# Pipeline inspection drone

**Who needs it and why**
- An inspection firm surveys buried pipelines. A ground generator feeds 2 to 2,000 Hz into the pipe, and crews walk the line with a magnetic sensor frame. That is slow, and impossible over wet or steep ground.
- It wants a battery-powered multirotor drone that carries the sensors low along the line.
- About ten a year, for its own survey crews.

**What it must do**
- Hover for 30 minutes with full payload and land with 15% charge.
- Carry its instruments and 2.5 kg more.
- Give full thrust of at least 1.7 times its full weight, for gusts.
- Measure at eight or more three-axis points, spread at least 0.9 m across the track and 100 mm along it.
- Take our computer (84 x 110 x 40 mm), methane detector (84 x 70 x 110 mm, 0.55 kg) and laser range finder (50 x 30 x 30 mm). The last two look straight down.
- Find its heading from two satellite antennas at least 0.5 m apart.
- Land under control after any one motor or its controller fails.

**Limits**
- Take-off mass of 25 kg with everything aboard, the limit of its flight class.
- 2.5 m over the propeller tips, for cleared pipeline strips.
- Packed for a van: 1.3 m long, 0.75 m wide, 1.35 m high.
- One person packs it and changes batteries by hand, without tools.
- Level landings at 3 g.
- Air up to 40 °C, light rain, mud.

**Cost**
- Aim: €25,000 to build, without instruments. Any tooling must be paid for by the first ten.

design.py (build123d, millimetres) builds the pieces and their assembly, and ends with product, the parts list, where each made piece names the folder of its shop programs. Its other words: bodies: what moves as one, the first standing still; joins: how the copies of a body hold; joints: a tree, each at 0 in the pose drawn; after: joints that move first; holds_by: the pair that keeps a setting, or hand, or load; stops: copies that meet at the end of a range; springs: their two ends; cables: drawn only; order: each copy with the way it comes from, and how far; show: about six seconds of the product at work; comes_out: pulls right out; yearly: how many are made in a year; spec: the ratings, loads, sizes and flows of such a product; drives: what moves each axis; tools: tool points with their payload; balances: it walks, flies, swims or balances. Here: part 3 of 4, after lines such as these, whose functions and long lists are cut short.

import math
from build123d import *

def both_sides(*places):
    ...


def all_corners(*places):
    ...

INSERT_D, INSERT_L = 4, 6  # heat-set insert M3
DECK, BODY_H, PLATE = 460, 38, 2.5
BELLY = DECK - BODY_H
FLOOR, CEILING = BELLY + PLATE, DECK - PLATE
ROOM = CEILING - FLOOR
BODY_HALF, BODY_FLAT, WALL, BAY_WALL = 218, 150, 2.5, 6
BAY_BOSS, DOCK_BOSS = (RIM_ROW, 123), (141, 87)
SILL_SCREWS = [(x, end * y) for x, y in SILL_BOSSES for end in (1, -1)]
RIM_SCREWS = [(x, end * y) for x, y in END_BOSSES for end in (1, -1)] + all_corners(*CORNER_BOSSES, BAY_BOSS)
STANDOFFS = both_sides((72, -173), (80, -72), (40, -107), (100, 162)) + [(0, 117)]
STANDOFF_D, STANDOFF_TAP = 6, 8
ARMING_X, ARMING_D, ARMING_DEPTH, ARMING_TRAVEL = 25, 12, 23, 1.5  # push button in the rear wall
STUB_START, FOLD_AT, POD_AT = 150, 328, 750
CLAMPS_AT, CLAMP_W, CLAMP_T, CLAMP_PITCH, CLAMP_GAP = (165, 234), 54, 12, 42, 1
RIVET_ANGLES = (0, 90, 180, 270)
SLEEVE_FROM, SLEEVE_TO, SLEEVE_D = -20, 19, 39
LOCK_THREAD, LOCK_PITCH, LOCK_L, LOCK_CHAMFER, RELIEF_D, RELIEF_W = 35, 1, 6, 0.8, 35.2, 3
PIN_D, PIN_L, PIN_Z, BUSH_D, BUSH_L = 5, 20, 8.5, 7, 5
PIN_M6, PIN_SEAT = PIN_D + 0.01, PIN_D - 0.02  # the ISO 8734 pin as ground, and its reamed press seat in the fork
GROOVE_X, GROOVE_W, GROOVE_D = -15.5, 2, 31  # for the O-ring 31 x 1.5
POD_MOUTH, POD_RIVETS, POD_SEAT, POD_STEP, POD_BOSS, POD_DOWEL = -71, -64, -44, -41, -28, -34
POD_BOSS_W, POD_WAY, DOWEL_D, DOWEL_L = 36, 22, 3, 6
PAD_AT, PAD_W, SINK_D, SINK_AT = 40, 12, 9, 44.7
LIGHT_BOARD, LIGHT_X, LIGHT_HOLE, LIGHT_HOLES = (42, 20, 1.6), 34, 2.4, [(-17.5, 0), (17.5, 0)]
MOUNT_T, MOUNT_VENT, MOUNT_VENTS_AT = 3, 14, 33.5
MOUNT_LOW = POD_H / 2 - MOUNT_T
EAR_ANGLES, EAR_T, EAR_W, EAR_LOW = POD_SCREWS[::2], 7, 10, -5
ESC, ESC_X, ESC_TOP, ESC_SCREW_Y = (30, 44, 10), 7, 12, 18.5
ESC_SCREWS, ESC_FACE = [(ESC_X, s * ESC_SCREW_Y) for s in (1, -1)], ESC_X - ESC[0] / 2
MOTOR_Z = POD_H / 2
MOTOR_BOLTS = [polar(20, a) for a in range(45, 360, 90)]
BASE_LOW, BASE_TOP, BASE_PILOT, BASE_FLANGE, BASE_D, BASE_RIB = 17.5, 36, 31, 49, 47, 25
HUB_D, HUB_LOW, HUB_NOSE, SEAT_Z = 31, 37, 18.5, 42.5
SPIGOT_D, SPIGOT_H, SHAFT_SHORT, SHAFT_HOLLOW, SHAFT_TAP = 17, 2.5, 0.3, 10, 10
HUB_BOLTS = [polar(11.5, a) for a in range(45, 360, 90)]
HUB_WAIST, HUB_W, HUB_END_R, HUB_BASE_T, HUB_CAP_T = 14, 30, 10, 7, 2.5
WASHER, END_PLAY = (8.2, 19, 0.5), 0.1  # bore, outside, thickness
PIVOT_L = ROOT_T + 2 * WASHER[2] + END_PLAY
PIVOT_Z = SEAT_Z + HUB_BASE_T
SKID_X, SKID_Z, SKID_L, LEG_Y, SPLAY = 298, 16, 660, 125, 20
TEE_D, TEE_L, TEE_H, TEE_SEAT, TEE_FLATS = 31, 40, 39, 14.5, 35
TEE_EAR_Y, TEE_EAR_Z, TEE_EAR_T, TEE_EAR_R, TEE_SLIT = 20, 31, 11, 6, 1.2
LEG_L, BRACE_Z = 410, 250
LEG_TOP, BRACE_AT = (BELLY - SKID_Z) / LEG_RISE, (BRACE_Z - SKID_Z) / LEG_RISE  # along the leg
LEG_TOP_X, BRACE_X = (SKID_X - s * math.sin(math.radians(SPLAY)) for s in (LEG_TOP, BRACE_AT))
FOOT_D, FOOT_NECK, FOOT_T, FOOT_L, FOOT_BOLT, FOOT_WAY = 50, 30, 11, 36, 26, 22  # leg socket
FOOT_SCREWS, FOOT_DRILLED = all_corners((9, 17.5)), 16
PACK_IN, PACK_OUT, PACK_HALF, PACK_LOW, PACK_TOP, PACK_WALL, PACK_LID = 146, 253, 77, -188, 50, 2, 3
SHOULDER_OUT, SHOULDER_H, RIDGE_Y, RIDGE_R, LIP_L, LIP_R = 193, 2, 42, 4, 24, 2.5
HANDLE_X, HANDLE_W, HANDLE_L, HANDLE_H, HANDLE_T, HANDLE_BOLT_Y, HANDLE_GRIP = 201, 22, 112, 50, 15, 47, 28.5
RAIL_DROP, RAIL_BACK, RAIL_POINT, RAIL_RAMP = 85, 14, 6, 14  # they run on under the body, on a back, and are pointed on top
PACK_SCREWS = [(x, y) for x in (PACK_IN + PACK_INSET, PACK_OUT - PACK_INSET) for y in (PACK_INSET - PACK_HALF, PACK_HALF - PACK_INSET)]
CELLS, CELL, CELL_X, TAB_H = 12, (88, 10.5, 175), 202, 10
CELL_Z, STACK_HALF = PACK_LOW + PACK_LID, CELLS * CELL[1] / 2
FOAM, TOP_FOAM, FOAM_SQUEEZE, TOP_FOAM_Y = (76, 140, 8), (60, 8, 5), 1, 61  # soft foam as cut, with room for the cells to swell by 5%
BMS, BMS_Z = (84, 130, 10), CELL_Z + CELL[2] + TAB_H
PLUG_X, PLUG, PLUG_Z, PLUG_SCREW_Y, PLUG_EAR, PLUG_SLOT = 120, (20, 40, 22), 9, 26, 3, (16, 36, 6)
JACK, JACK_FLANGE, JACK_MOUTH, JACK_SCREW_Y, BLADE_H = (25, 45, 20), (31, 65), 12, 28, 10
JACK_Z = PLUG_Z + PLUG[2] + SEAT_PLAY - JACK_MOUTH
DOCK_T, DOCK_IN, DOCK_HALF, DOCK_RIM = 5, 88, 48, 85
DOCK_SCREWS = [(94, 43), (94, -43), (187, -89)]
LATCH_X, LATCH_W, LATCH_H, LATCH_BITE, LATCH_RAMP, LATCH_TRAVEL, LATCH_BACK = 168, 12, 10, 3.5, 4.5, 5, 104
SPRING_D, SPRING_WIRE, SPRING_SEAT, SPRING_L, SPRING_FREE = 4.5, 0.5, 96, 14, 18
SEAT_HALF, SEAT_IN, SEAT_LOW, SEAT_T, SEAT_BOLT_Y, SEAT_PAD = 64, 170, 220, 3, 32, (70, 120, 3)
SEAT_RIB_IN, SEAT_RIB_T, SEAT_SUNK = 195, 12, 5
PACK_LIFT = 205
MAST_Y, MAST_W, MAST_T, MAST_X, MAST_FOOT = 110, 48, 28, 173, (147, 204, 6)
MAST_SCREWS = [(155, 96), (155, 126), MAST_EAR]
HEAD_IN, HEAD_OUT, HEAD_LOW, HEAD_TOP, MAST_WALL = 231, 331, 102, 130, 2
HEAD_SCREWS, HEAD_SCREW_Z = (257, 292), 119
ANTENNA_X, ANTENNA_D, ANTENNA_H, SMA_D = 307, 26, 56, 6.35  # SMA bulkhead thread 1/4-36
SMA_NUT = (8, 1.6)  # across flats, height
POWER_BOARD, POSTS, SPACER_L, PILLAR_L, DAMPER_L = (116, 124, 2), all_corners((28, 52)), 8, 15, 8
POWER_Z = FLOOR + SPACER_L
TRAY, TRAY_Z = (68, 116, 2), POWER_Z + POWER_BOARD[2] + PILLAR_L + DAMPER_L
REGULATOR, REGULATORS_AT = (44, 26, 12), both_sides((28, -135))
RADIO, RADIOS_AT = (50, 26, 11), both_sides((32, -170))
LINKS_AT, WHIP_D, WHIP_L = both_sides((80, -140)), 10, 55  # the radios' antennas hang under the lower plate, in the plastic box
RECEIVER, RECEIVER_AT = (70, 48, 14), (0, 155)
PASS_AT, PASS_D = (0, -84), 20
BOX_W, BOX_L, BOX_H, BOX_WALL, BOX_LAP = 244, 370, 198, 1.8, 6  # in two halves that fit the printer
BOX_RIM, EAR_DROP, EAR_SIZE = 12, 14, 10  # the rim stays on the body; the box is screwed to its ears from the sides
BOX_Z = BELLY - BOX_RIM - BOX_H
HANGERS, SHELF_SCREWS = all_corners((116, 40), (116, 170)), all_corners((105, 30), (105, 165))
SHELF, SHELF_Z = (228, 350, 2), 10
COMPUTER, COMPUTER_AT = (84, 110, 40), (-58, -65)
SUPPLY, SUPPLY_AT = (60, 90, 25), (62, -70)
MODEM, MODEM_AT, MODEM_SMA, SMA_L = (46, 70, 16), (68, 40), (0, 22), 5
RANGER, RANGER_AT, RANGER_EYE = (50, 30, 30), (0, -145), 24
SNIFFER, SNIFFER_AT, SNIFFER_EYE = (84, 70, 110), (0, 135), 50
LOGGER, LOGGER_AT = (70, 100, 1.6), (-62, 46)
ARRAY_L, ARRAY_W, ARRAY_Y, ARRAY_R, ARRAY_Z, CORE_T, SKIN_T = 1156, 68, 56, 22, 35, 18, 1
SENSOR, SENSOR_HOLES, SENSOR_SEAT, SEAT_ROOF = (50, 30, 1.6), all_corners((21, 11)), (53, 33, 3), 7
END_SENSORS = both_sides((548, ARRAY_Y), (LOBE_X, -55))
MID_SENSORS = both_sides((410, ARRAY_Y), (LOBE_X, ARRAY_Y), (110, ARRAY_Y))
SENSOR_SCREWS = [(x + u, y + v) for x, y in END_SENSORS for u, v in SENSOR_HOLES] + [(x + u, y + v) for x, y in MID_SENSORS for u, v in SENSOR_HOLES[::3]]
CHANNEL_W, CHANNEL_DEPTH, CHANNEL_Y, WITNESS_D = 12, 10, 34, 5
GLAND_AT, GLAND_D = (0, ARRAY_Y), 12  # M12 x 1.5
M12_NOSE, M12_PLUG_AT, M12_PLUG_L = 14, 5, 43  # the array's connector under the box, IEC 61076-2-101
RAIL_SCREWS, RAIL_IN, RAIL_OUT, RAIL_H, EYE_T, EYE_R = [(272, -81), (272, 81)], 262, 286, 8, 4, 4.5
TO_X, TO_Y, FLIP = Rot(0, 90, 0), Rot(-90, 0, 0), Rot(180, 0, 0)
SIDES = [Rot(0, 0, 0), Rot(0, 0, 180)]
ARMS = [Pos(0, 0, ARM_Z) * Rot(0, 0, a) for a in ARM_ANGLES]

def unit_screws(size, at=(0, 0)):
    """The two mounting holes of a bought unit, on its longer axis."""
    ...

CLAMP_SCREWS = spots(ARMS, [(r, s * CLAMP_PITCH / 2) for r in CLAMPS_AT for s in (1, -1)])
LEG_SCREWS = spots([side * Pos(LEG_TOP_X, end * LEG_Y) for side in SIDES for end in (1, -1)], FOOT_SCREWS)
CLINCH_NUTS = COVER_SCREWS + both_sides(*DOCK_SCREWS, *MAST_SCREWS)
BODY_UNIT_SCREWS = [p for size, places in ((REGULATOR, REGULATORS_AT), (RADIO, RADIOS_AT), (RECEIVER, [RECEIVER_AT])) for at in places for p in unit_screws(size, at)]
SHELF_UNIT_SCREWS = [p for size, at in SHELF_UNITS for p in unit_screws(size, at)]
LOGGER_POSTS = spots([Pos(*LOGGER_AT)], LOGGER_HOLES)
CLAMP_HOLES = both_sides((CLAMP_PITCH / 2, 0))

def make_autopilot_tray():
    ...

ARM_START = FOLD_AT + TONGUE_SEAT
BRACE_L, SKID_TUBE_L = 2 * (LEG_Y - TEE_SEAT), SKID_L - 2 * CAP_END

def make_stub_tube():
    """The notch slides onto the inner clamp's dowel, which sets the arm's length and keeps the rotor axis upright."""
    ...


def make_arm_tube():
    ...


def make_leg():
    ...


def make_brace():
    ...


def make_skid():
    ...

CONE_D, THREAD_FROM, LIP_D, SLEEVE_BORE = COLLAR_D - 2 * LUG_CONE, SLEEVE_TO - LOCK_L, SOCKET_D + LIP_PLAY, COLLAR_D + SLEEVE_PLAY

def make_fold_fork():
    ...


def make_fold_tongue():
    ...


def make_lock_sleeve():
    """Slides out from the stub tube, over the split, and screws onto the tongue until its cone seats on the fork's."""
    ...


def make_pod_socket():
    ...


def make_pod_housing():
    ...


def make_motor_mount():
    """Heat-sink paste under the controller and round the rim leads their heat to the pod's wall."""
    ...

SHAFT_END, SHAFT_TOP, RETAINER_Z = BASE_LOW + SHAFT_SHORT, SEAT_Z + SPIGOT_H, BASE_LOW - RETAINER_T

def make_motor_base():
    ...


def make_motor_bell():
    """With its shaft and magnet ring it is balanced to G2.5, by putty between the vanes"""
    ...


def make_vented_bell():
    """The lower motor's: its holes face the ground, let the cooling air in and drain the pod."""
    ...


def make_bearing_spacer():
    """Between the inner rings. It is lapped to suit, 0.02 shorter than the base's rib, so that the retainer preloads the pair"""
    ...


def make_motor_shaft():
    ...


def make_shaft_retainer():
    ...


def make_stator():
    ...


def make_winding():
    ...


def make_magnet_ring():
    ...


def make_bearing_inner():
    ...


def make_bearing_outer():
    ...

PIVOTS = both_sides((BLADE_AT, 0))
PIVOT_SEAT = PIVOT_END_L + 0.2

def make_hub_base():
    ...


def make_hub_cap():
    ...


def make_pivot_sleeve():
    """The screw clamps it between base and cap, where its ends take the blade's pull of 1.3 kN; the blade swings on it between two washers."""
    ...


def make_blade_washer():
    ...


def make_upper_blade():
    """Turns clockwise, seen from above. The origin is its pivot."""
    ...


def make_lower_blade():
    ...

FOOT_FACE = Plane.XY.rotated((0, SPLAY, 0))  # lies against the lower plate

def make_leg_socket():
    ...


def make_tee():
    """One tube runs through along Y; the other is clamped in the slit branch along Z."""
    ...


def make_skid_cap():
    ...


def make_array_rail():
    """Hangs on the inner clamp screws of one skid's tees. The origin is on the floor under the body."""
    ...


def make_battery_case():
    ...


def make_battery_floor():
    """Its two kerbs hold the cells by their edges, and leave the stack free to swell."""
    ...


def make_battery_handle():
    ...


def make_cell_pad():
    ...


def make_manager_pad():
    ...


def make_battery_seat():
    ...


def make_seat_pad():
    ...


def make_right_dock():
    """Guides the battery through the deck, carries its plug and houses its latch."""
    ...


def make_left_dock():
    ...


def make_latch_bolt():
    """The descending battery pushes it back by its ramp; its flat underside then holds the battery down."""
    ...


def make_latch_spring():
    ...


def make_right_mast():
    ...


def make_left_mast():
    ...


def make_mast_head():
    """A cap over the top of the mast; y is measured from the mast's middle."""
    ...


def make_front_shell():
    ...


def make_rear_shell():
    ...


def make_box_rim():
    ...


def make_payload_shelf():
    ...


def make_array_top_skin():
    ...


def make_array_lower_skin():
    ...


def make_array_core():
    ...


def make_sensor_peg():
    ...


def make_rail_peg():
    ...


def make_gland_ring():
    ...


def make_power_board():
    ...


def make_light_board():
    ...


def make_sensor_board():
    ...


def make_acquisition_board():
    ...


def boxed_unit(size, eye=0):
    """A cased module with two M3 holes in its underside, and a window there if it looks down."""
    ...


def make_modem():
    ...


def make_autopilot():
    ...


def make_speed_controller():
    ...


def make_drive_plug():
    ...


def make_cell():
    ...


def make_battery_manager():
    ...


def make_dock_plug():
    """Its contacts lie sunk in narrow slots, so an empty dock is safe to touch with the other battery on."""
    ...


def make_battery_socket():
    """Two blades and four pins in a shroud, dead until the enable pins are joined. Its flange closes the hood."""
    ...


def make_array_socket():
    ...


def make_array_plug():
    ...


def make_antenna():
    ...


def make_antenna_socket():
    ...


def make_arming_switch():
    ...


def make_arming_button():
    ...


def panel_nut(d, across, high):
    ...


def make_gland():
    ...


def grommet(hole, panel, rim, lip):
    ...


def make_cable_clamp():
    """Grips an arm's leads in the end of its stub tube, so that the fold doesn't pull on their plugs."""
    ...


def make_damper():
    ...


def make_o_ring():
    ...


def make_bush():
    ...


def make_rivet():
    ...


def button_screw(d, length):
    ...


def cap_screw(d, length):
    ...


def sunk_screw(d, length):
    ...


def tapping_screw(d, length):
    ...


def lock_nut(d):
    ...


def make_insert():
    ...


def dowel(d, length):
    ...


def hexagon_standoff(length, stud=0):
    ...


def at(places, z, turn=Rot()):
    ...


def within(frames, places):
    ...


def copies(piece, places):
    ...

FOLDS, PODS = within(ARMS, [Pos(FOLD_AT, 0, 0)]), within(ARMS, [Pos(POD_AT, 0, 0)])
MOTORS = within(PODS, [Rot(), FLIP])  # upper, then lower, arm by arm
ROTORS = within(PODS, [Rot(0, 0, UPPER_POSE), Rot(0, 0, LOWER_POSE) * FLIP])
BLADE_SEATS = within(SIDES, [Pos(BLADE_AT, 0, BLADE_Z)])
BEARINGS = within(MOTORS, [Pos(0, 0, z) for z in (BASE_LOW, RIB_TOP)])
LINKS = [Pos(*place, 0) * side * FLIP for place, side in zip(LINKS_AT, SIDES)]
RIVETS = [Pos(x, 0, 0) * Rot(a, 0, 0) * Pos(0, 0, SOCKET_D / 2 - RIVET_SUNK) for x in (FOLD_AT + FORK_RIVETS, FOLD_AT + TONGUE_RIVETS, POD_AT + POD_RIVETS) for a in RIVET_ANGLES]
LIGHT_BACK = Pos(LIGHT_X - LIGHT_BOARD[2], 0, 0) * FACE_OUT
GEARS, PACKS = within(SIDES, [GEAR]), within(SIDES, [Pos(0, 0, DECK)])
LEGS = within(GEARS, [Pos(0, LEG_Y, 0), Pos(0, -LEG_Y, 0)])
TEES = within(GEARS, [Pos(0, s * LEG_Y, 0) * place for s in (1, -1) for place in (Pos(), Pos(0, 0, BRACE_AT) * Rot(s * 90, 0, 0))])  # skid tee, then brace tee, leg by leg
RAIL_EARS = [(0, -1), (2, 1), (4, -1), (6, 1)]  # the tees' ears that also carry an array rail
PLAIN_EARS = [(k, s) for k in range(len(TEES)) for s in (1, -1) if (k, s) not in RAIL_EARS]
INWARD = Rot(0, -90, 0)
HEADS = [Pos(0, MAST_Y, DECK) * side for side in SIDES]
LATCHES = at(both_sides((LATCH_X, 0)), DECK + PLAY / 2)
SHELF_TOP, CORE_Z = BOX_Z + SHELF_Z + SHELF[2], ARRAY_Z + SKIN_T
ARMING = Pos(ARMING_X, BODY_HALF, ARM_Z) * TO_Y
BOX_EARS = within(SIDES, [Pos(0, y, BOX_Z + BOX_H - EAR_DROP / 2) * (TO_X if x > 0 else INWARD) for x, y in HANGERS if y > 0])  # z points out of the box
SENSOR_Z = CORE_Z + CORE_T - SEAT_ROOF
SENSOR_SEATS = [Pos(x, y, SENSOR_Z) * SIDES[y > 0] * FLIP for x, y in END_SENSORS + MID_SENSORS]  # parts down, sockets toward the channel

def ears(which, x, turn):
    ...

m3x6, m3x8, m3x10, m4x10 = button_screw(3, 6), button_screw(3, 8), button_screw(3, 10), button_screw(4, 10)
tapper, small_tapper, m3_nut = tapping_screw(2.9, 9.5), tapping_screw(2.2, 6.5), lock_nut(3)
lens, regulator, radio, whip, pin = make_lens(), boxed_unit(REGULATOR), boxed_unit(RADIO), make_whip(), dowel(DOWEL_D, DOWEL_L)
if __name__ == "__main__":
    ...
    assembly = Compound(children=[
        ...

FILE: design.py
        Pos(0, 0, POWER_Z) * make_power_board(),  # Power board-1
        *copies(hexagon_standoff(PILLAR_L, 6), at(POSTS, POWER_Z + POWER_BOARD[2])),  # Tray pillar
        *copies(make_damper(), at(POSTS, TRAY_Z - DAMPER_L)),  # Damper
        Pos(0, 0, TRAY_Z) * make_autopilot_tray(),  # Autopilot tray-1
        *copies(m3x6, at(POSTS, TRAY_Z + TRAY[2])),  # Tray screw
        Pos(0, 0, TRAY_Z + TRAY[2]) * make_autopilot(),  # Flight controller-1
        Pos(*REGULATORS_AT[0], FLOOR) * regulator,  # Light regulator-1
        Pos(*REGULATORS_AT[1], FLOOR) * regulator,  # Avionics regulator-1
        Pos(*RADIOS_AT[0], FLOOR) * radio,  # Command radio-1
        Pos(*RADIOS_AT[1], FLOOR) * radio,  # Telemetry radio-1
        Pos(0, 0, BELLY - SMA_NUT[1]) * LINKS[0] * whip,  # Command antenna-1
        Pos(0, 0, BELLY - SMA_NUT[1]) * LINKS[1] * whip,  # Telemetry antenna-1
        Pos(*RECEIVER_AT, FLOOR) * boxed_unit(RECEIVER),  # Satellite receiver-1
        *copies(m3x6, at(BODY_UNIT_SCREWS, BELLY, FLIP) + at(SHELF_UNIT_SCREWS, BOX_Z + SHELF_Z, FLIP)),  # Module screw
        ARMING * make_arming_switch(),  # Arming switch-1
        ARMING * make_arming_button(),  # Arming button-1
        ARMING * Pos(0, 0, -WALL) * panel_nut(ARMING_D, 14, 3),  # Switch nut-1
        Pos(*PASS_AT, FLOOR) * grommet(PASS_D, PLATE, 5, 2),  # Grommet-1
        *copies(make_stub_tube(), within(ARMS, [Pos(STUB_START, 0, 0) * TO_X])),  # Stub tube
        *copies(make_fold_fork(), FOLDS),  # Fold fork

        *copies(make_fold_tongue(), FOLDS),  # Fold tongue
        *copies(dowel(PIN_M6, PIN_L), within(FOLDS, [Pos(0, -PIN_L / 2, PIN_Z) * TO_Y])),  # Fold pin
        *copies(make_bush(), within(FOLDS, [Pos(0, y, PIN_Z) * TO_Y for y in (0, -BUSH_L)])),  # Fold bush
        *copies(make_o_ring(), within(FOLDS, [Pos(GROOVE_X + GROOVE_W / 2, 0, 0) * TO_X])),  # Sleeve O-ring
        *copies(make_lock_sleeve(), FOLDS),  # Lock sleeve
        *copies(make_arm_tube(), within(ARMS, [Pos(ARM_START, 0, 0) * TO_X])),  # Arm tube
        *copies(make_cable_clamp(), within(ARMS, [Pos(STUB_START, 0, 0) * TO_X])),  # Cable clamp
        *copies(make_rivet(), within(ARMS, RIVETS)),  # Rivet
        *copies(make_pod_socket(), PODS),  # Pod socket
        *copies(make_pod_housing(), PODS),  # Pod housing
        *copies(pin, within(PODS, [Pos(POD_DOWEL, 0, MOUNT_LOW - DOWEL_L)])),  # Pod dowel
        *copies(lens, PODS[::2]),  # Red lens
        *copies(lens, PODS[1::2]),  # Green lens
        *copies(make_light_board(), within(PODS, [LIGHT_BACK])),  # Light board
        *copies(small_tapper, within(PODS, within([LIGHT_BACK], at(LIGHT_HOLES, 0, FLIP)))),  # Light screw
        *copies(make_motor_mount(), MOTORS),  # Motor mount
        *copies(grommet(MOUNT_VENT, MOUNT_T, 3, 1.2), within(MOTORS, [Pos(0, MOUNT_VENTS_AT, MOTOR_Z)])),  # Phase grommet
        *copies(sunk_screw(4, 12), within(MOTORS, [Rot(0, 0, a) * Pos(SINK_AT, 0, 0) * TO_X for a in EAR_ANGLES])),  # Pod screw
        *copies(make_speed_controller(), within(MOTORS, [Pos(0, 0, ESC_TOP)])),  # Speed controller
        *copies(make_drive_plug(), within(MOTORS, [Pos(ESC_FACE, 0, ESC_TOP - ESC[2] / 2)])),  # Drive plug
        *copies(button_screw(3, 16), within(MOTORS, at(ESC_SCREWS, ESC_TOP - ESC[2], FLIP))),  # Controller screw
        *copies(make_motor_base(), MOTORS),  # Motor base
        *copies(m4x10, within(MOTORS, at(MOTOR_BOLTS, MOUNT_LOW, FLIP))),  # Motor screw
        *copies(make_stator(), MOTORS),  # Stator
        *copies(make_winding(), MOTORS),  # Winding
        *copies(make_bearing_outer(), BEARINGS),  # Bearing outer ring
        *copies(make_bearing_inner(), BEARINGS),  # Bearing inner ring
        *copies(make_motor_shaft(), ROTORS),  # Motor shaft
        *copies(make_bearing_spacer(), ROTORS),  # Bearing spacer
        *copies(make_motor_bell(), ROTORS[::2]),  # Motor bell
        *copies(make_vented_bell(), ROTORS[1::2]),  # Vented bell
        *copies(make_magnet_ring(), ROTORS),  # Magnet ring
        *copies(make_shaft_retainer(), ROTORS),  # Shaft retainer
        *copies(sunk_screw(4, 10), within(ROTORS, [Pos(0, 0, RETAINER_Z) * FLIP])),  # Retainer screw
        *copies(make_hub_base(), within(ROTORS, [Pos(0, 0, SEAT_Z)])),  # Hub base
        *copies(cap_screw(3, 12), within(ROTORS, at(HUB_BOLTS, PIVOT_Z))),  # Hub screw
        *copies(make_pivot_sleeve(), within(ROTORS, at(PIVOTS, PIVOT_Z))),  # Pivot sleeve
        *copies(make_blade_washer(), within(ROTORS, at(PIVOTS, PIVOT_Z) + at(PIVOTS, PIVOT_Z + PIVOT_L - WASHER[2]))),  # Blade washer
        *copies(make_upper_blade(), within(ROTORS[::2], BLADE_SEATS)),  # Upper blade
        *copies(make_lower_blade(), within(ROTORS[1::2], within(BLADE_SEATS, [FLIP]))),  # Lower blade
        *copies(make_hub_cap(), within(ROTORS, [Pos(0, 0, PIVOT_Z + PIVOT_L)])),  # Hub cap
        *copies(button_screw(4, 16), within(ROTORS, at(PIVOTS, PIVOT_Z + PIVOT_L + HUB_CAP_T))),  # Blade screw
        *copies(make_leg_socket(), within(LEGS, [Pos(0, 0, LEG_TOP)])),  # Leg socket
        *copies(m4x10, at(LEG_SCREWS, FLOOR)),  # Socket screw
        *copies(make_leg(), within(LEGS, [Pos(0, 0, TEE_SEAT)])),  # Leg
        *copies(cap_screw(3, 35), within(LEGS, [Pos(FOOT_NECK / 2, 0, LEG_TOP - FOOT_BOLT) * TO_X])),  # Leg bolt
        *copies(m3_nut, within(LEGS, [Pos(-FOOT_NECK / 2, 0, LEG_TOP - FOOT_BOLT) * INWARD])),  # Leg nut
        *copies(make_skid(), within(GEARS, [Pos(0, -SKID_TUBE_L / 2, 0) * TO_Y])),  # Skid
        *copies(make_skid_cap(), within(GEARS, [Pos(0, s * SKID_L / 2, 0) * Rot(-s * 90, 0, 0) for s in (1, -1)])),  # Skid cap
        *copies(make_brace(), within(SIDES, [Pos(BRACE_X, -BRACE_L / 2, BRACE_Z) * TO_Y])),  # Brace
        *copies(make_tee(), TEES),  # Tee
        *copies(cap_screw(3, 40), within(TEES, [Pos(TEE_FLATS / 2, 0, 0) * TO_X])),  # Tee bolt
        *copies(cap_screw(3, 16), ears(PLAIN_EARS, TEE_EAR_T / 2, TO_X)),  # Ear screw
        *copies(cap_screw(3, 20), ears(RAIL_EARS, TEE_EAR_T / 2, TO_X)),  # Rail screw
        *copies(m3_nut, within(TEES, [Pos(-TEE_FLATS / 2, 0, 0) * INWARD]) + ears(PLAIN_EARS, -TEE_EAR_T / 2, INWARD) + ears(RAIL_EARS, -TEE_EAR_T / 2 - EYE_T, INWARD)),  # Tee nut
        *copies(make_battery_seat(), SIDES),  # Battery seat
        *copies(make_seat_pad(), within(PACKS, [Pos(BRACE_X, 0, PACK_LOW - SEAT_PAD[2])])),  # Seat pad
        *copies(cap_screw(4, 60), within(SIDES, [Pos(PACK_OUT - SEAT_SUNK, s * SEAT_BOLT_Y, BRACE_Z) * TO_X for s in (1, -1)])),  # Seat bolt
        *copies(lock_nut(4), within(SIDES, [Pos(SEAT_RIB_IN, s * SEAT_BOLT_Y, BRACE_Z) * INWARD for s in (1, -1)])),  # Seat nut
        Pos(0, 0, DECK) * make_right_dock(),  # Right dock-1
        Pos(0, 0, DECK) * make_left_dock(),  # Left dock-1
        *copies(m3x10, at(both_sides(*DOCK_SCREWS), DECK + DOCK_T)),  # Dock screw
        *copies(tapping_screw(2.9, 16), at(all_corners(DOCK_BOSS), DECK + DOCK_T)),  # Bay screw
        *copies(make_dock_plug(), within(PACKS, [Pos(PLUG_X, 0, PLUG_Z)])),  # Dock plug
        *copies(tapper, within(PACKS, [Pos(PLUG_X, s * PLUG_SCREW_Y, PLUG_Z + PLUG_EAR) for s in (1, -1)])),  # Plug screw
        *copies(make_latch_bolt(), LATCHES),  # Latch bolt
        *copies(make_latch_spring(), within(LATCHES, [Pos(0, -SPRING_SEAT - SPRING_L, LATCH_H / 2) * TO_Y])),  # Latch spring
        *copies(make_battery_case(), PACKS),  # Battery case
        *copies(make_battery_floor(), PACKS),  # Battery floor
        *copies(tapping_screw(2.9, 13), within(PACKS, at(PACK_SCREWS, PACK_LOW, FLIP))),  # Floor screw
        *copies(make_cell(), within(PACKS, [Pos(CELL_X, (k + 0.5) * CELL[1] - STACK_HALF, CELL_Z) * SIDES[k % 2] for k in range(CELLS)])),  # Cell
        *copies(make_cell_pad(), within(PACKS, [Pos(CELL_X, s * (STACK_HALF - FOAM_SQUEEZE), CELL_Z + CELL[2] / 2) * Rot(-s * 90, 0, 0) for s in (1, -1)])),  # Cell pad
        *copies(make_battery_manager(), within(PACKS, [Pos(CELL_X, 0, BMS_Z)])),  # Battery manager
        *copies(make_manager_pad(), within(PACKS, [Pos(CELL_X, s * TOP_FOAM_Y, BMS_Z + BMS[2]) for s in (1, -1)])),  # Manager pad
        *copies(make_battery_socket(), within(PACKS, [Pos(PLUG_X, 0, JACK_Z)])),  # Battery socket
        *copies(tapper, within(PACKS, [Pos(PLUG_X, s * JACK_SCREW_Y, JACK_Z) * FLIP for s in (1, -1)])),  # Hood screw
        *copies(small_tapper, within(PACKS, [Pos(PACK_IN, s * RIDGE_Y, PACK_TOP + SHOULDER_H) * INWARD for s in (1, -1)])),  # Ridge screw
        *copies(make_battery_handle(), within(PACKS, [Pos(HANDLE_X, 0, PACK_TOP)])),  # Battery handle
        *copies(cap_screw(5, 40), within(PACKS, [Pos(HANDLE_X, s * HANDLE_BOLT_Y, PACK_TOP + HANDLE_GRIP) for s in (1, -1)])),  # Handle bolt
        *copies(lock_nut(5), within(PACKS, [Pos(HANDLE_X, s * HANDLE_BOLT_Y, PACK_TOP - PACK_LID - 1) * FLIP for s in (1, -1)])),  # Handle nut
        Pos(0, 0, DECK) * make_right_mast(),  # Right mast-1
        Pos(0, 0, DECK) * make_left_mast(),  # Left mast-1
        *copies(m3x10, at(both_sides(*MAST_SCREWS), DECK + MAST_FOOT[2])),  # Mast screw
        *copies(make_mast_head(), HEADS),  # Mast head
        *copies(small_tapper, within(HEADS, [Pos(x, s * MAST_W / 2, HEAD_SCREW_Z) * Rot(-s * 90, 0, 0) for s in (1, -1) for x in HEAD_SCREWS])),  # Head screw
        *copies(make_antenna_socket(), within(HEADS, [Pos(ANTENNA_X, 0, HEAD_TOP - MAST_WALL)]) + within([Pos(0, 0, FLOOR)], LINKS)),  # Antenna socket
        *copies(panel_nut(SMA_D, *SMA_NUT), within(HEADS, [Pos(ANTENNA_X, 0, HEAD_TOP) * FLIP]) + at(LINKS_AT, BELLY)),  # Antenna nut
        *copies(make_antenna(), within(HEADS, [Pos(ANTENNA_X, 0, HEAD_TOP)])),  # Antenna
        Pos(0, 0, BOX_Z) * make_front_shell(),  # Front shell-1
        Pos(0, 0, BOX_Z) * make_rear_shell(),  # Rear shell-1
        *copies(make_box_rim(), within(SIDES, [Pos(0, 0, BELLY - BOX_RIM)])),  # Box rim
        *copies(tapping_screw(3.5, 13), at(HANGERS, FLOOR)),  # Hanger screw
        *copies(make_insert(), within(BOX_EARS, [Pos(0, 0, BOX_W / 2 - BOX_WALL)])),  # Box insert
        *copies(m3x8, within(BOX_EARS, [Pos(0, 0, BOX_W / 2)])),  # Box screw
        Pos(0, 0, BOX_Z + SHELF_Z) * make_payload_shelf(),  # Payload shelf-1
        *copies(tapper, at(SHELF_SCREWS, SHELF_TOP)),  # Shelf screw
        Pos(*COMPUTER_AT, SHELF_TOP) * boxed_unit(COMPUTER),  # Computer-1
        Pos(*SUPPLY_AT, SHELF_TOP) * boxed_unit(SUPPLY),  # Payload supply-1
        Pos(*MODEM_AT, SHELF_TOP) * make_modem(),  # Modem-1
        Pos(*MODEM_AT, SHELF_TOP) * Pos(*MODEM_SMA, MODEM[2]) * whip,  # Modem antenna-1
        Pos(*RANGER_AT, SHELF_TOP) * boxed_unit(RANGER, RANGER_EYE),  # Range finder-1
        Pos(*SNIFFER_AT, SHELF_TOP) * boxed_unit(SNIFFER, SNIFFER_EYE),  # Methane sensor-1
        Pos(*LOGGER_AT, SHELF_TOP + SPACER_L) * make_acquisition_board(),  # Acquisition board-1
        *copies(button_screw(3, 5), at(LOGGER_POSTS, SHELF_TOP + SPACER_L + LOGGER[2])),  # Board screw
        Pos(*GLAND_AT, CORE_Z + CORE_T + SKIN_T) * make_gland(),  # Cable gland-1
        Pos(*GLAND_AT, BOX_Z - M12_PLUG_AT) * FLIP * make_array_plug(),  # Array plug-1
        Pos(*GLAND_AT, BOX_Z) * FLIP * make_array_socket(),  # Array socket-1
        Pos(*GLAND_AT, BOX_Z + BOX_WALL) * FLIP * panel_nut(GLAND_D, 17, 5),  # Socket nut-1
        *copies(make_array_rail(), SIDES),  # Array rail
        Pos(0, 0, ARRAY_Z) * make_array_lower_skin(),  # Array lower skin-1
        Pos(0, 0, CORE_Z) * make_array_core(),  # Array core-1
        *copies(make_sensor_peg(), at(SENSOR_SCREWS, SENSOR_Z)),  # Sensor peg
        *copies(make_rail_peg(), at(both_sides(*RAIL_SCREWS), CORE_Z)),  # Rail peg
        Pos(*GLAND_AT, CORE_Z + CHANNEL_DEPTH) * make_gland_ring(),  # Gland ring-1
        Pos(0, 0, CORE_Z + CORE_T) * make_array_top_skin(),  # Array top skin-1
        *copies(make_sensor_board(), SENSOR_SEATS),  # Sensor board
        *copies(m3x8, at(SENSOR_SCREWS, SENSOR_Z - SENSOR[2], FLIP)),  # Sensor screw
        *copies(cap_screw(4, 20), at(both_sides(*RAIL_SCREWS), ARRAY_Z - RAIL_H, FLIP)),  # Array screw
    ])


# Lists for the product

def named(piece, *numbers):
    return [f"{piece}-{n}" for n in numbers]


def every(piece, count):
    return named(piece, *range(1, count + 1))


def share(piece, each, k):
    """The copies that belong to the k-th arm, motor, leg or side, if each of these has so many."""
    return named(piece, *range((k - 1) * each + 1, k * each + 1))


def point(frame, *place):
    return [round(v, 3) for v in (frame * Pos(*place)).position]


def way(frame, *direction):
    return [round(v, 6) for v in (frame * Pos(*direction)).position - frame.position]


def put(what, direction=(0, 0, 1), travel=30, frame=Pos(), **more):
    return {"put": [what] if isinstance(what, str) else what, "from": way(frame, *direction), "travel": travel, **more}


def put_along(what, moves, frame=Pos()):
    return {"put": [what], "path": [way(frame, *move) for move in moves]}


def group(name, first, *steps):
    return {"group": name, "steps": [{"put": [first]}, *steps]}


def made(name, material, finish, *threads, **more):
    entry = {"folder": name.lower().replace(" ", "_"), "material": material, "finish": finish, **more}
    return {name: {**entry, "threads": [t for some in threads for t in some]} if threads else entry}


def bought(name, sold_as, material, finish, grams, *threads, **more):
    entry = {"bought": sold_as, "material": material, "finish": finish, "grams": grams, **more}
    return {name: {**entry, "threads": [t for some in threads for t in some]} if threads else entry}


PITCHES = {3: 0.5, 4: 0.7, 5: 0.8, GLAND_D: 1.5, LOCK_THREAD: LOCK_PITCH, SMA_D: 0.706}


def thread(d, places, low, high, frame=Pos(), male=False, pitch=None):
    return [{"male": male, "d": d, "pitch": pitch or PITCHES[d], "from": point(frame, x, y, low), "to": point(frame, x, y, high)} for x, y in places]


def module(name, sold_as, size, grams, *threads):
    return bought(name, sold_as, "aluminium 6061-T6", "dark grey paint", grams, thread(3, unit_screws(size), 0, 6), *threads)


STOCK = {**dict.fromkeys(("Stub tube", "Arm tube", "Leg", "Brace", "Skid"), "roll-wrapped T700 carbon-epoxy tube, 0/90, 3K twill skin, ground, 70 GPa, 600 MPa"),
         **dict.fromkeys(("Top plate", "Lower plate"), "pressed 3K twill carbon-epoxy sheet, 0/45/90, 45 GPa, 450 MPa"),
         **dict.fromkeys(("Autopilot tray", "Payload shelf", "Array top skin", "Array lower skin"), "glass-epoxy sheet G10, black"),
         "Array core": "closed-cell PVC foam sheet, 130 kg/m3"}
ALLOY, HARD_ALLOY, LAMINATE, ANODISED, CARBON, NYLON = "aluminium 6061-T6", "aluminium 7075-T6", "phenolic laminate", "black anodised", "#1b1b1d plastic", "#2a2a2c plastic"
CENTRE, ABOVE, BELOW, OUTWARD, INBOARD = [(0, 0)], (0, 0, 1), (0, 0, -1), (1, 0, 0), (-1, 0, 0)
ARM_NUMBERS, MOTOR_NUMBERS, SIDE_NUMBERS = range(1, 5), range(1, 9), (1, 2)
LENSES = ["Red lens-1", "Green lens-1", "Red lens-2", "Green lens-2"]
DOCKS, MASTS = ["Right dock-1", "Left dock-1"], ["Right mast-1", "Left mast-1"]
HANDS, BELLS = ["Upper blade", "Lower blade"], ["Motor bell", "Vented bell"]
# Screws into metal that have no lock nut are set in medium thread locker, the sensor screws in sealant; no join is listed for it
SCREWS = {
    "ISO7380 M3x5": ["Board screw"], "ISO7380 M3x6": ["Spacer screw", "Tray screw", "Module screw"], "ISO7380 M3x8": ["Standoff screw", "Box screw"],
    "ISO7380 M3x10": ["Cover screw", "Dock screw", "Mast screw"], "ISO7380 M3x16": ["Controller screw"],
    "ISO7380 M4x10": ["Belly screw", "Motor screw", "Socket screw"], "ISO7380 M4x16": ["Blade screw"], "ISO7380 M4x25": ["Clamp screw"], "ISO10642 M4x10": ["Retainer screw"],
    "ISO4762 M3x12": ["Hub screw"], "ISO4762 M3x35": ["Leg bolt"], "ISO4762 M3x40": ["Tee bolt"],
    "ISO4762 M4x60": ["Seat bolt"], "ISO4762 M5x40": ["Handle bolt"], "ISO10642 M4x12": ["Pod screw"],
    "ISO10511 M3": ["Leg nut", "Tee nut"], "ISO10511 M4": ["Seat nut"], "ISO7040 M5": ["Handle nut"],
    "CLINCH M3": ["Clinch nut"],  # broaching nuts, the kind for laminate
    "TAPPING 2.2x6.5": ["Light screw", "Head screw", "Ridge screw"], "TAPPING 2.9x9.5": ["Rim screw", "Sill screw", "Plug screw", "Hood screw", "Shelf screw"],
    "TAPPING 2.9x13": ["Floor screw"], "TAPPING 2.9x16": ["Bay screw"], "TAPPING 3.5x13": ["Hanger screw"],
}
BRIGHT_SCREWS = ("Blade screw", "Pod screw", "Leg nut", "Tee nut", "Tee bolt", "Handle bolt", "Ridge screw")
A4_SCREWS = {"Ear screw": "ISO4762 M3x16", "Rail screw": "ISO4762 M3x20"}
MOTOR_KIT = "frameless outrunner motor 81 x 10, 36N42P, N42SH, 100 rpm/V, 44.4 V 35 A"
BUTTON = "sealed latching push button switch 12 mm, two poles, 2 A, with nut"
PLUG_PAIR = "floating blade battery connector, 2 x 150 A and 4 signal pins, touch-proof"

PIECES = {
    **{name: entry for n in ("Top plate", "Lower plate", "Autopilot tray", "Payload shelf", "Stub tube", "Arm tube", "Leg", "Brace", "Skid", "Array top skin", "Array lower skin")
       for name, entry in made(n, LAMINATE, CARBON).items()},
    **{name: entry for n in ("Front wall", "Rear wall", "Corner wall", "Bay wall", "Tee", "Array rail", "Battery case", "Battery floor", "Battery handle", "Battery seat", "Right dock", "Left dock",
                             "Latch bolt", "Right mast", "Left mast", "Mast head", "Front shell", "Rear shell", "Box rim") for name, entry in made(n, "PA12", NYLON).items()},
    **{name: entry for n in ("Pod socket", "Pod housing", "Shaft retainer", "Bearing spacer", "Hub cap") for name, entry in made(n, ALLOY, ANODISED).items()},
    **{name: entry for n in ("Power board", "Light board", "Sensor board", "Acquisition board") for name, entry in made(n, "FR4", "green plastic").items()},
    **made("Cover", "PA12", "#e6d520 paint"),
    **made("Array core", "foam", "#e6d520 paint"),
    **made("Sensor peg", "ASA", "#e6d520 plastic", thread(3, CENTRE, 0, SEAT_ROOF)),
    **made("Rail peg", "ASA", "#e6d520 plastic", thread(4, CENTRE, 0, CORE_T)),
    **made("Gland ring", "ASA", "#e6d520 plastic", thread(GLAND_D, CENTRE, CORE_T - CHANNEL_DEPTH, 0)),
    **made("Red lens", "resin", "#ff2a1e plastic", folder="lens"),  # tinted, light-fast clear resin
    **made("Green lens", "resin", "#35e04a plastic", folder="lens"),
    **made("Standoff", ALLOY, ANODISED, thread(3, CENTRE, 0, STANDOFF_TAP), thread(3, CENTRE, ROOM, ROOM - STANDOFF_TAP)),
    **made("Tube clamp", ALLOY, ANODISED, thread(4, CLAMP_HOLES, -ROOM / 2, -CLAMP_GAP / 2, TO_Y)),
    **made("Fold fork", HARD_ALLOY, ANODISED),
    **made("Fold tongue", HARD_ALLOY, ANODISED, thread(LOCK_THREAD, CENTRE, SLEEVE_TO, THREAD_FROM, TO_X, male=True)),
    **made("Lock sleeve", ALLOY, ANODISED, thread(LOCK_THREAD, CENTRE, THREAD_FROM, SLEEVE_TO, TO_X)),
    **made("Motor mount", ALLOY, ANODISED, thread(3, ESC_SCREWS, ESC_TOP, MOTOR_Z), *[thread(4, CENTRE, PAD_AT, PAD_AT - EAR_T, Rot(0, 0, a) * TO_X) for a in EAR_ANGLES]),
    **made("Motor base", ALLOY, ANODISED, thread(4, MOTOR_BOLTS, MOTOR_Z, BASE_TOP)),
    **{name: entry for n in BELLS for name, entry in made(n, ALLOY, ANODISED, thread(3, HUB_BOLTS, SEAT_Z, HUB_LOW)).items()},
    **made("Motor shaft", "stainless steel 303", "stainless steel", thread(4, CENTRE, SHAFT_END, SHAFT_END + SHAFT_TAP)),
    **made("Hub base", HARD_ALLOY, ANODISED, thread(4, PIVOTS, HUB_BASE_T - PIVOT_SEAT, 0)),
    **made("Pivot sleeve", "stainless steel 303", "stainless steel"),
    **made("Leg socket", ALLOY, ANODISED, thread(4, FOOT_SCREWS, 0, -FOOT_T, FOOT_FACE.location)),
    **{name: entry for n in ("Cell pad", "Manager pad", "Cover gasket") for name, entry in made(n, "foam", "dark grey plastic").items()},
    **made("Seat pad", "rubber EPDM", "black rubber"),
    **made("Latch spring", "stainless steel 304", "stainless steel"),
    **{name: {"bought": size, "finish": "stainless steel" if name in BRIGHT_SCREWS else "blackened steel"} for size, names in SCREWS.items() for name in names},
    "Box insert": {"bought": f"INSERT M3x{INSERT_L}"},
    **{name: {"bought": size, "material": "stainless steel 316", "finish": "stainless steel"} for name, size in A4_SCREWS.items()},
    **bought("Fold pin", f"hardened dowel pin {PIN_D} m6 x {PIN_L}, steel, ISO 8734", "hardened steel, 60 HRC", "ground steel", 3.08),
    "Pod dowel": {"bought": f"ISO2338 {DOWEL_D}x{DOWEL_L}"},
    "Clamp dowel": {"bought": f"ISO2338 {DOWEL_D}x{DOWEL_L}"},
    "Bearing outer ring": {"bought": "BEARING 6902"},
    "Bearing inner ring": {"bought": "BEARING 6902"},
    "Sleeve O-ring": {"bought": "ORING 31x1.5"},
    "Cable gland": {"bought": "GLAND M12", "finish": "black plastic"},
    **bought("Array socket", "M12 panel connector, 8 poles, A-coded, with leads, rear thread M12 x 1.5", "brass C360", "nickel", 14,
             thread(GLAND_D, CENTRE, 0, -8, male=True), thread(GLAND_D, CENTRE, M12_NOSE, M12_PLUG_AT, male=True, pitch=1)),
    **bought("Array plug", "M12 cable connector, 8 poles, A-coded, moulded on a shielded lead", "PA6", "black plastic", 12, thread(GLAND_D, CENTRE, 0, M12_NOSE - M12_PLUG_AT + 1, pitch=1)),
    **bought("Drive plug", "XT30 (2+2) cable plug, 30 A and two signal pins, keyed", "PA6", "black plastic", 2),
    **bought("Blade washer", "PTFE washer 8.2 x 19 x 0.5", "PTFE", "black plastic", 0.25),
    **bought("Socket nut", "nylon lock nut M12 x 1.5", "PA6", "black plastic", 0.8, thread(GLAND_D, CENTRE, 0, -5)),
    **bought("Arming switch", BUTTON, "stainless steel 304", "stainless steel", 5, thread(ARMING_D, CENTRE, 0, -12, male=True, pitch=0.75)),
    **bought("Arming button", BUTTON, "stainless steel 304", "stainless steel", 0.8),
    **bought("Switch nut", BUTTON, "brass C360", "nickel", 1.1, thread(ARMING_D, CENTRE, 0, -3, pitch=0.75)),
    **bought("Sensor screw", "nylon button head screw M3 x 8", "PA6", "white plastic", 0.1, thread(3, CENTRE, 0, -8, male=True)),
    **bought("Array screw", "nylon socket cap screw M4 x 20", "PA6", "black plastic", 0.4, thread(4, CENTRE, 0, -20, male=True)),
    **bought("Rivet", "countersunk blind rivet 2.4 x 6, A4 stainless steel", "stainless steel 316", "stainless steel", 0.25, set=True),  # it lies on the tubes' bare carbon
    **bought("Fold bush", "wrapped composite bush 5 x 7 x 5", "mild steel S235", "zinc steel", 0.71),
    **bought("Board spacer", "brass hexagon spacer M3 x 8, tapped through", "brass C360", "brass", 1.41, thread(3, CENTRE, 0, SPACER_L / 2), thread(3, CENTRE, SPACER_L, SPACER_L / 2)),
    **bought("Tray pillar", "brass hexagon pillar M3 x 15 with 6 mm stud", "brass C360", "brass", 3.2, thread(3, CENTRE, 0, -6, male=True), thread(3, CENTRE, PILLAR_L, PILLAR_L - 6)),
    **bought("Damper", "silicone vibration damper 8 x 8, M3 male-female", "silicone", "blue plastic", 1.2, thread(3, CENTRE, 0, -5, male=True), thread(3, CENTRE, DAMPER_L, DAMPER_L - 5)),
    **bought("Grommet", "rubber grommet for a 20 mm hole, 20 x 15, 2.5 mm panel", "rubber", "black rubber", 2.17, flexible=True),
    **bought("Phase grommet", "silicone grommet 14 x 11 for a 3 mm panel", "silicone", "black rubber", 0.5, flexible=True),
    **bought("Cable clamp", "split silicone cable clamp bush 25 x 10 for an 11 mm bundle", "silicone", "black rubber", 3),
    **bought("Skid cap", "rubber end cap for 26 mm tube, 40 long", "rubber EPDM", "#29292b rubber", 12),
    **bought("Upper blade", "carbon-epoxy propeller blade 28 x 9.2, clockwise", LAMINATE, "#333335 plastic", 48),
    **bought("Lower blade", "carbon-epoxy propeller blade 28 x 9.2, anticlockwise", LAMINATE, "#333335 plastic", 48),
    **bought("Stator", MOTOR_KIT, "electrical steel M270-35A", "steel", 100),
    **bought("Winding", MOTOR_KIT, "copper", "copper", 57),
    **bought("Magnet ring", MOTOR_KIT, "mild steel S235", "steel", 60),
    **bought("Speed controller", "potted brushless motor controller 12S 60 A with 100 V transistors, field-oriented, CAN, with keyed socket", ALLOY, "dark grey paint", 32),
    **bought("Cell", "lithium polymer pouch cell 3.7 V 22 Ah 6C, 10.5 x 88 x 175", ALLOY, "aluminium", 320),
    **bought("Battery manager", "battery management module 12S 150 A with protection, two-way switch, in-flight hold, CAN, balancing, precharge, fuse and thermistor", "FR4", "dark grey paint", 95),
    **bought("Dock plug", PLUG_PAIR + ", aircraft half", "PA6-GF30", "black plastic", 24),
    **bought("Battery socket", PLUG_PAIR + ", battery half", "PA6-GF30", "black plastic", 30),
    **bought("Flight controller", "flight controller 5 V 3 W with three inertial sensors, barometer and three CAN buses", ALLOY, "dark grey paint", 73),
    **module("Light regulator", "step-down regulator 20-100 V to 12 V 3 A", REGULATOR, 22),

    **module("Avionics regulator", "step-down regulator 20-100 V to 5 V 5 A", REGULATOR, 22),
    **module("Command radio", "command receiver 2.4 GHz with antenna socket, 5 V 1 W", RADIO, 18),
    **module("Telemetry radio", "telemetry radio 868 MHz with antenna socket, 5 V 2 W", RADIO, 20),
    **module("Satellite receiver", "two-antenna RTK satellite receiver, 5 V 2 W", RECEIVER, 55),
    **module("Computer", "fanless embedded computer with storage, 12 V 15 W", COMPUTER, 450),
    **module("Payload supply", "isolated, filtered converter 36-75 V to 12 V 50 W", SUPPLY, 190),
    **module("Modem", "LTE modem 12 V 3 W", MODEM, 60, thread(SMA_D, [MODEM_SMA], MODEM[2] + SMA_L, MODEM[2], male=True)),
    **{name: entry for n, band in (("Command", "2.4 GHz"), ("Telemetry", "868 MHz"), ("Modem", "LTE"))
       for name, entry in bought(f"{n} antenna", f"stub antenna {band}, 10 x 55, SMA", "ABS", "black plastic", 6, thread(SMA_D, CENTRE, 0, SMA_L + 1)).items()},
    **module("Range finder", "laser range finder 40 m, 12 V 1 W", RANGER, 45),
    **module("Methane sensor", "laser methane detector 12 V 8 W", SNIFFER, 550),
    **bought("Antenna", "helical multi-band GNSS antenna 26 x 56, SMA", "PC", "#2a2a2c plastic", 19, thread(SMA_D, CENTRE, 2, 8)),
    **bought("Antenna nut", "nut 1/4-36 for an SMA bulkhead socket", "brass C360", "brass", 0.3, thread(SMA_D, CENTRE, 0, -SMA_NUT[1])),
    **bought("Antenna socket", "right-angle SMA bulkhead socket", "brass C360", "brass", 7, thread(SMA_D, CENTRE, 9, 0, male=True)),
}


def motor_copies(m):
    return [f"{piece}-{m}" for piece in ("Motor mount", "Phase grommet", "Speed controller", "Drive plug", "Motor base", "Stator", "Winding")] + share("Motor screw", 4, m) + [
        copy for piece in ("Pod screw", "Controller screw", "Bearing outer ring") for copy in share(piece, 2, m)]


def blades(m):
    return share(HANDS[1 - m % 2], 2, (m + 1) // 2)


def bell(m):
    return f"{BELLS[1 - m % 2]}-{(m + 1) // 2}"


def rotor_copies(m):
    return [bell(m)] + [f"{piece}-{m}" for piece in ("Motor shaft", "Magnet ring", "Bearing spacer", "Shaft retainer", "Retainer screw", "Hub base", "Hub cap")] + (
        share("Bearing inner ring", 2, m) + share("Hub screw", 4, m) + share("Pivot sleeve", 2, m) + share("Blade washer", 4, m) + share("Blade screw", 2, m))


def arm_copies(k):
    return [f"{piece}-{k}" for piece in ("Arm tube", "Fold tongue", "Pod socket", "Pod housing", "Pod dowel", "Light board")] + (
        [LENSES[k - 1]] + share("Fold bush", 2, k) + share("Light screw", 2, k) + share("Rivet", 12, k)[4:] + motor_copies(2 * k - 1) + motor_copies(2 * k))


def battery_copies(k):
    return [f"Battery {piece}-{k}" for piece in ("case", "floor", "manager", "socket", "handle")] + share("Cell", CELLS, k) + share("Floor screw", 4, k) + [
        copy for piece in ("Cell pad", "Manager pad", "Hood screw", "Ridge screw", "Handle bolt", "Handle nut") for copy in share(piece, 2, k)]


def arm_joins(k):
    """The lens is set in peelable sealant, and comes out with its board"""
    tubes = ((f"Stub tube-{k}", f"Fold fork-{k}"), (f"Arm tube-{k}", f"Fold tongue-{k}"), (f"Arm tube-{k}", f"Pod socket-{k}"))
    return ([[*pair, "glue"] for pair in (*tubes, (f"Pod socket-{k}", f"Pod housing-{k}"), (LENSES[k - 1], f"Pod housing-{k}"))]
            + [[f"Fold pin-{k}", f"Fold fork-{k}", "press"], [f"Pod dowel-{k}", f"Pod housing-{k}", "press"]]
            + [[f"Cable clamp-{k}", f"Stub tube-{k}", "press"]] + [[*pair, "press"] for pair in zip(share("Clamp dowel", 2, k), share("Tube clamp", 2, k))]
            + [[bush, f"Fold tongue-{k}", "press"] for bush in share("Fold bush", 2, k)]
            + [[f"Stub tube-{k}", clamp, "clamp"] for clamp in share("Tube clamp", 2, k)])


def motor_joins(m):
    """The shaft has a transition fit (k5) in the inner rings, drawn at nominal size; spacer and retainer clamp them"""
    return ([[f"Stator-{m}", f"Motor base-{m}", "glue"], [f"Magnet ring-{m}", bell(m), "glue"], [f"Motor shaft-{m}", bell(m), "press"], [f"Drive plug-{m}", f"Speed controller-{m}", "press"]]
            + [[ring, f"Motor base-{m}", "press"] for ring in share("Bearing outer ring", 2, m)]
            + [[ring, f"Motor shaft-{m}", "press"] for ring in share("Bearing inner ring", 2, m)])


def side_joins(k):
    tees, cells = share("Tee", 4, k), share("Cell", CELLS, k)
    return ([[tee, leg, "clamp"] for tee, leg in zip(tees[::2], share("Leg", 2, k))] + [[tee, f"Brace-{k}", "clamp"] for tee in tees[1::2]]
            + [[cap, f"Skid-{k}", "press"] for cap in share("Skid cap", 2, k)] + [[f"Seat pad-{k}", f"Battery seat-{k}", "glue"]]
            + [[insert, f"Box rim-{k}", "press"] for insert in share("Box insert", 4, k)]  # melted in
            + [[pad, f"Battery manager-{k}", "glue"] for pad in share("Manager pad", 2, k)]
            + [[cell, f"Battery manager-{k}", "solder"] for cell in cells] + [[pad, cell, "glue"] for pad, cell in zip(share("Cell pad", 2, k), (cells[-1], cells[0]))])


# Order of assembly

def motor_steps(m):
    """Builds one drive on its mount, with its controller."""
    frame = MOTORS[m - 1]
    outer, inner = share("Bearing outer ring", 2, m), share("Bearing inner ring", 2, m)
    return [group(f"rotor {m}", bell(m), put(f"Motor shaft-{m}", ABOVE, 30, frame), put(f"Magnet ring-{m}", BELOW, 30, frame)),
            group(f"mount {m}", f"Motor mount-{m}", put(f"Phase grommet-{m}", ABOVE, 10, frame)),
            group(f"drive {m}", f"Motor base-{m}", put([outer[0], inner[0]], BELOW, 20, frame), put(f"Bearing spacer-{m}", ABOVE, 20, frame),
                  put([outer[1], inner[1]], ABOVE, 20, frame), put([f"Stator-{m}", f"Winding-{m}"], ABOVE, 20, frame),
                  put(f"@rotor {m}", ABOVE, 30, frame), put(f"Shaft retainer-{m}", BELOW, 10, frame), put(f"Retainer screw-{m}", BELOW, 15, frame),
                  put(f"@mount {m}", BELOW, 10, frame), put(share("Motor screw", 4, m), BELOW, 40, frame),
                  put(f"Speed controller-{m}", BELOW, 25, frame), put(share("Controller screw", 2, m), BELOW, 25, frame), put(f"Drive plug-{m}", INBOARD, 8, frame))]


def arm_steps(k):
    """The leads are drawn through before the pod is filled; each drive is plugged in just over the pod, and lowered into it."""
    frame, rivets = PODS[k - 1], share("Rivet", 12, k)

    def riveted(first):
        return [put(rivets[first + i], ABOVE, 10, ARMS[k - 1] * Rot(angle, 0, 0)) for i, angle in enumerate(RIVET_ANGLES)]

    drives = [step for m in (2 * k - 1, 2 * k) for step in (put(f"@drive {m}", ABOVE, 30, MOTORS[m - 1]), *[
        put(screw, OUTWARD, 15, MOTORS[m - 1] * Rot(0, 0, angle)) for screw, angle in zip(share("Pod screw", 2, m), EAR_ANGLES)])]
    return [*motor_steps(2 * k - 1), *motor_steps(2 * k),
            group(f"light {k}", LENSES[k - 1], put(f"Light board-{k}", INBOARD, 10, frame), put(share("Light screw", 2, k), INBOARD, 10, frame)),
            group(f"pod {k}", f"Pod housing-{k}", put(f"Pod socket-{k}", INBOARD, 20, frame), put(f"Pod dowel-{k}", ABOVE, 12)),
            group(f"tongue {k}", f"Fold tongue-{k}", *[put(bush, (0, s, 0), 20, frame) for bush, s in zip(share("Fold bush", 2, k), (1, -1))]),
            group(f"arm {k}", f"Fold fork-{k}", put(f"Sleeve O-ring-{k}", INBOARD, 35, frame), put(f"Stub tube-{k}", INBOARD, 35, frame), *riveted(0),
                  put(f"@tongue {k}", OUTWARD, 15, frame), put(f"Fold pin-{k}", (0, 1, 0), 30, frame),
                  put(f"Arm tube-{k}", OUTWARD, 35, frame), *riveted(4), put(f"Lock sleeve-{k}", INBOARD, 205, frame), put(f"@pod {k}", OUTWARD, 35, frame), *riveted(8),
                  put(f"Cable clamp-{k}", INBOARD, 15, frame), put_along(f"@light {k}", [(-14, 0, 0), (0, 0, 35)], frame), *drives)]


def propeller_steps(m):
    frame, washers = MOTORS[m - 1], share("Blade washer", 4, m)
    return [put(f"Hub base-{m}", ABOVE, 10, frame), put(share("Hub screw", 4, m), ABOVE, 15, frame), put(share("Pivot sleeve", 2, m), ABOVE, 10, frame),
            put(washers[:2], ABOVE, 12, frame), put(blades(m), ABOVE, 20, frame), put(washers[2:], ABOVE, 10, frame),
            put(f"Hub cap-{m}", ABOVE, 10, frame), put(share("Blade screw", 2, m), ABOVE, 20, frame)]


def gear_steps(k):
    frame, tees = GEARS[k - 1], range(4 * k - 4, 4 * k)
    plain = [i + 1 for i, (tee, _) in enumerate(PLAIN_EARS) if tee in tees]
    bolted = [step for tee in tees for step in (put(f"Tee bolt-{tee + 1}", OUTWARD, 45, frame), put(f"Tee nut-{tee + 1}", INBOARD, 10, frame))]
    return [group(f"skid {k}", f"Skid-{k}", *[put(f"Tee-{tees[i] + 1}", (0, s, 0), 230, frame) for i, s in ((0, 1), (2, -1))],
                  *[put(cap, (0, s, 0), 45, frame) for cap, s in zip(share("Skid cap", 2, k), (1, -1))]),
            group(f"gear {k}", f"Brace-{k}", put(f"Battery seat-{k}", (0, 1, 0), 180, frame), put(share("Seat bolt", 2, k), OUTWARD, 70, SIDES[k - 1]),
                  put(share("Seat nut", 2, k), INBOARD, 12, SIDES[k - 1]), put(f"Seat pad-{k}", ABOVE, 10),
                  *[put(f"Tee-{tees[i] + 1}", (0, s, 0), 30, frame) for i, s in ((1, 1), (3, -1))], put(share("Leg", 2, k), ABOVE, 260, frame),
                  put(f"@skid {k}", BELOW, 30, frame), put(share("Leg socket", 2, k), ABOVE, 40, frame),
                  put(share("Leg bolt", 2, k), OUTWARD, 45, frame), put(share("Leg nut", 2, k), INBOARD, 12, frame), *bolted,
                  put(named("Ear screw", *plain), OUTWARD, 25, frame), put(named("Tee nut", *[len(TEES) + n for n in plain]), INBOARD, 10, frame),
                  put(f"Array rail-{k}", INBOARD, 10, frame), put(share("Rail screw", 2, k), OUTWARD, 25, frame),
                  put(share("Tee nut", 2, (len(TEES) + len(PLAIN_EARS)) // 2 + k), INBOARD, 6, frame)),
            put(f"@gear {k}", BELOW, 40), put(share("Socket screw", 8, k), ABOVE, 15)]


def mast_steps(k):
    screws = share("Head screw", 4, k)
    return [put(MASTS[k - 1], ABOVE, 10), put(share("Mast screw", len(MAST_SCREWS), k), ABOVE, 15),
            group(f"head {k}", f"Mast head-{k}", put(f"Antenna socket-{k}", BELOW, 40), put(f"Antenna nut-{k}", ABOVE, 10), put(f"Antenna-{k}", ABOVE, 12)),
            put(f"@head {k}", ABOVE, 35), put(screws[:2], (0, 1, 0), 10, SIDES[k - 1]), put(screws[2:], (0, -1, 0), 10, SIDES[k - 1])]


def dock_steps(k):
    return [group(f"bolt {k}", f"Latch bolt-{k}", put(f"Latch spring-{k}", (0, -1, 0), 10)),
            group(f"dock {k}", DOCKS[k - 1], put(f"@bolt {k}", BELOW, 25), put(f"Dock plug-{k}", ABOVE, 10), put(share("Plug screw", 2, k), ABOVE, 15)),
            put(f"@dock {k}", ABOVE, 10), put(share("Dock screw", 3, k) + share("Bay screw", 2, k), ABOVE, 20)]


def ear_steps(piece, k):
    return [put(share(piece, 2, 2 * k - 1 + i), side, 12, SIDES[k - 1]) for i, side in enumerate((OUTWARD, INBOARD))]


def battery_steps(k):
    return [group(f"stack {k}", f"Battery floor-{k}", *[put(cell, ABOVE, 190) for cell in share("Cell", CELLS, k)],
                  *[put(pad, (0, s, 0), 20, SIDES[k - 1]) for pad, s in zip(share("Cell pad", 2, k), (1, -1))], put(f"Battery manager-{k}", ABOVE, 10), put(share("Manager pad", 2, k), ABOVE, 10)),
            group(f"battery {k}", f"Battery case-{k}", put(share("Ridge screw", 2, k), INBOARD, 10, SIDES[k - 1]),
                  put(f"Battery handle-{k}", ABOVE, 15), put(share("Handle bolt", 2, k), ABOVE, 65), put(share("Handle nut", 2, k), BELOW, 245),
                  put(f"Battery socket-{k}", BELOW, 230), put(share("Hood screw", 2, k), BELOW, 230), put(f"@stack {k}", BELOW, 205), put(share("Floor screw", 4, k), BELOW, 15)),
            put(f"@battery {k}", ABOVE, PACK_LIFT, aside={f"Latch bolt-{k}": [0, -LATCH_TRAVEL, 0]})]


BODY_UNITS = ["Light regulator-1", "Avionics regulator-1", "Command radio-1", "Telemetry radio-1", "Satellite receiver-1"]
PAYLOAD_UNITS = ["Computer-1", "Payload supply-1", "Modem-1", "Range finder-1", "Methane sensor-1"]
ARRAY_PEGS = every("Sensor peg", len(SENSOR_SCREWS)) + every("Rail peg", 2 * len(RAIL_SCREWS)) + ["Gland ring-1"]
ORDER = [
    {"put": ["Lower plate-1"]},
    *[group(f"clamp {n}", f"Tube clamp-{n}", put(f"Clamp dowel-{n}", BELOW, 10)) for n in range(1, 9)], *[put(f"@clamp {n}", ABOVE, 10) for n in range(1, 9)],
    put(every("Standoff", len(STANDOFFS)) + share("Board spacer", 4, 1) + BODY_UNITS + share("Antenna socket", 2, 2), ABOVE, 15), put(share("Antenna nut", 2, 2), BELOW, 10),
    put(share("Standoff screw", len(STANDOFFS), 1) + every("Belly screw", len(CLAMP_SCREWS)) + share("Spacer screw", 4, 1) + share("Module screw", len(BODY_UNIT_SCREWS), 1), BELOW, 15),
    put("Grommet-1", ABOVE, 10), put("Power board-1", ABOVE, 30), put(every("Tray pillar", 4), ABOVE, 10), put(every("Damper", 4), ABOVE, 10),
    group("shelf", "Payload shelf-1", put(PAYLOAD_UNITS + share("Board spacer", 4, 2), ABOVE, 15), put(share("Module screw", len(SHELF_UNIT_SCREWS), 2) + share("Spacer screw", 4, 2), BELOW, 10),
          put("Acquisition board-1", ABOVE, 10), put(every("Board screw", 4), ABOVE, 10), put("Modem antenna-1", ABOVE, 10)),
    group("payload", "Rear shell-1", put("Array socket-1", BELOW, 10), put("Socket nut-1", ABOVE, 10), put_along("@shelf", [(0, 0, 12), (0, -200, 0)]), put("Front shell-1", (0, -1, 0), 200), put(every("Shelf screw", len(SHELF_SCREWS)), ABOVE, 210)),
    *[step for k in SIDE_NUMBERS for step in (group(f"rim {k}", f"Box rim-{k}", *ear_steps("Box insert", k)), put(f"@rim {k}", BELOW, 10))],
    put(every("Hanger screw", len(HANGERS)), ABOVE, 30),
    *gear_steps(1), *gear_steps(2),
    group("rear wall", "Rear wall-1", put(["Arming switch-1", "Arming button-1"], (0, 1, 0), 25), put("Switch nut-1", (0, -1, 0), 25)),
    put(every("Bay wall", 2), ABOVE, RAIL_DROP + 40), put(every("Corner wall", 4), ABOVE, 40),
    *[step for k in ARM_NUMBERS for step in (*arm_steps(k), put(f"@arm {k}", OUTWARD, 120, ARMS[k - 1]))],
    group("deck", "Top plate-1", put(every("Clinch nut", len(CLINCH_NUTS)), BELOW, 10)),
    put("@deck", ABOVE, 30), put("@rear wall", (0, 1, 0), 30), put("Front wall-1", (0, -1, 0), 30), put(every("Sill screw", len(SILL_SCREWS)), BELOW, 15),
    put(every("Clamp screw", len(CLAMP_SCREWS)) + every("Rim screw", len(RIM_SCREWS)) + share("Standoff screw", len(STANDOFFS), 2), ABOVE, 30),
    put(["Command antenna-1", "Telemetry antenna-1"], BELOW, 10),
    put_along("@payload", [(0, 0, -WHIP_L), (0, -BOX_L - 50, 0)]), *ear_steps("Box screw", 1), *ear_steps("Box screw", 2),
    *[step for k in SIDE_NUMBERS for step in dock_steps(k) + mast_steps(k)],
    # The docks' leads go down through the deck, and are screwed to the power board through the hatch before the tray covers it.
    put("Autopilot tray-1", ABOVE, 15), put(every("Tray screw", 4), ABOVE, 10), put("Flight controller-1", ABOVE, 10),
    group("cover", "Cover-1", put("Cover gasket-1", BELOW, 10)), put("@cover", ABOVE, 20), put(every("Cover screw", 2), ABOVE, 15),
    group("array", "Array core-1", put(ARRAY_PEGS, ABOVE, 25), put(every("Sensor board", len(END_SENSORS + MID_SENSORS)), BELOW, 20), put(every("Sensor screw", len(SENSOR_SCREWS)), BELOW, 25),
          put("Array lower skin-1", BELOW, 10), put("Array top skin-1", ABOVE, 10), put("Cable gland-1", ABOVE, 12)),
    put_along("@array", [(0, 0, 1), (ARRAY_L, 0, 0)]), put(every("Array screw", 4), BELOW, 20), put("Array plug-1", BELOW, 12),
    *[step for m in MOTOR_NUMBERS for step in propeller_steps(m)],
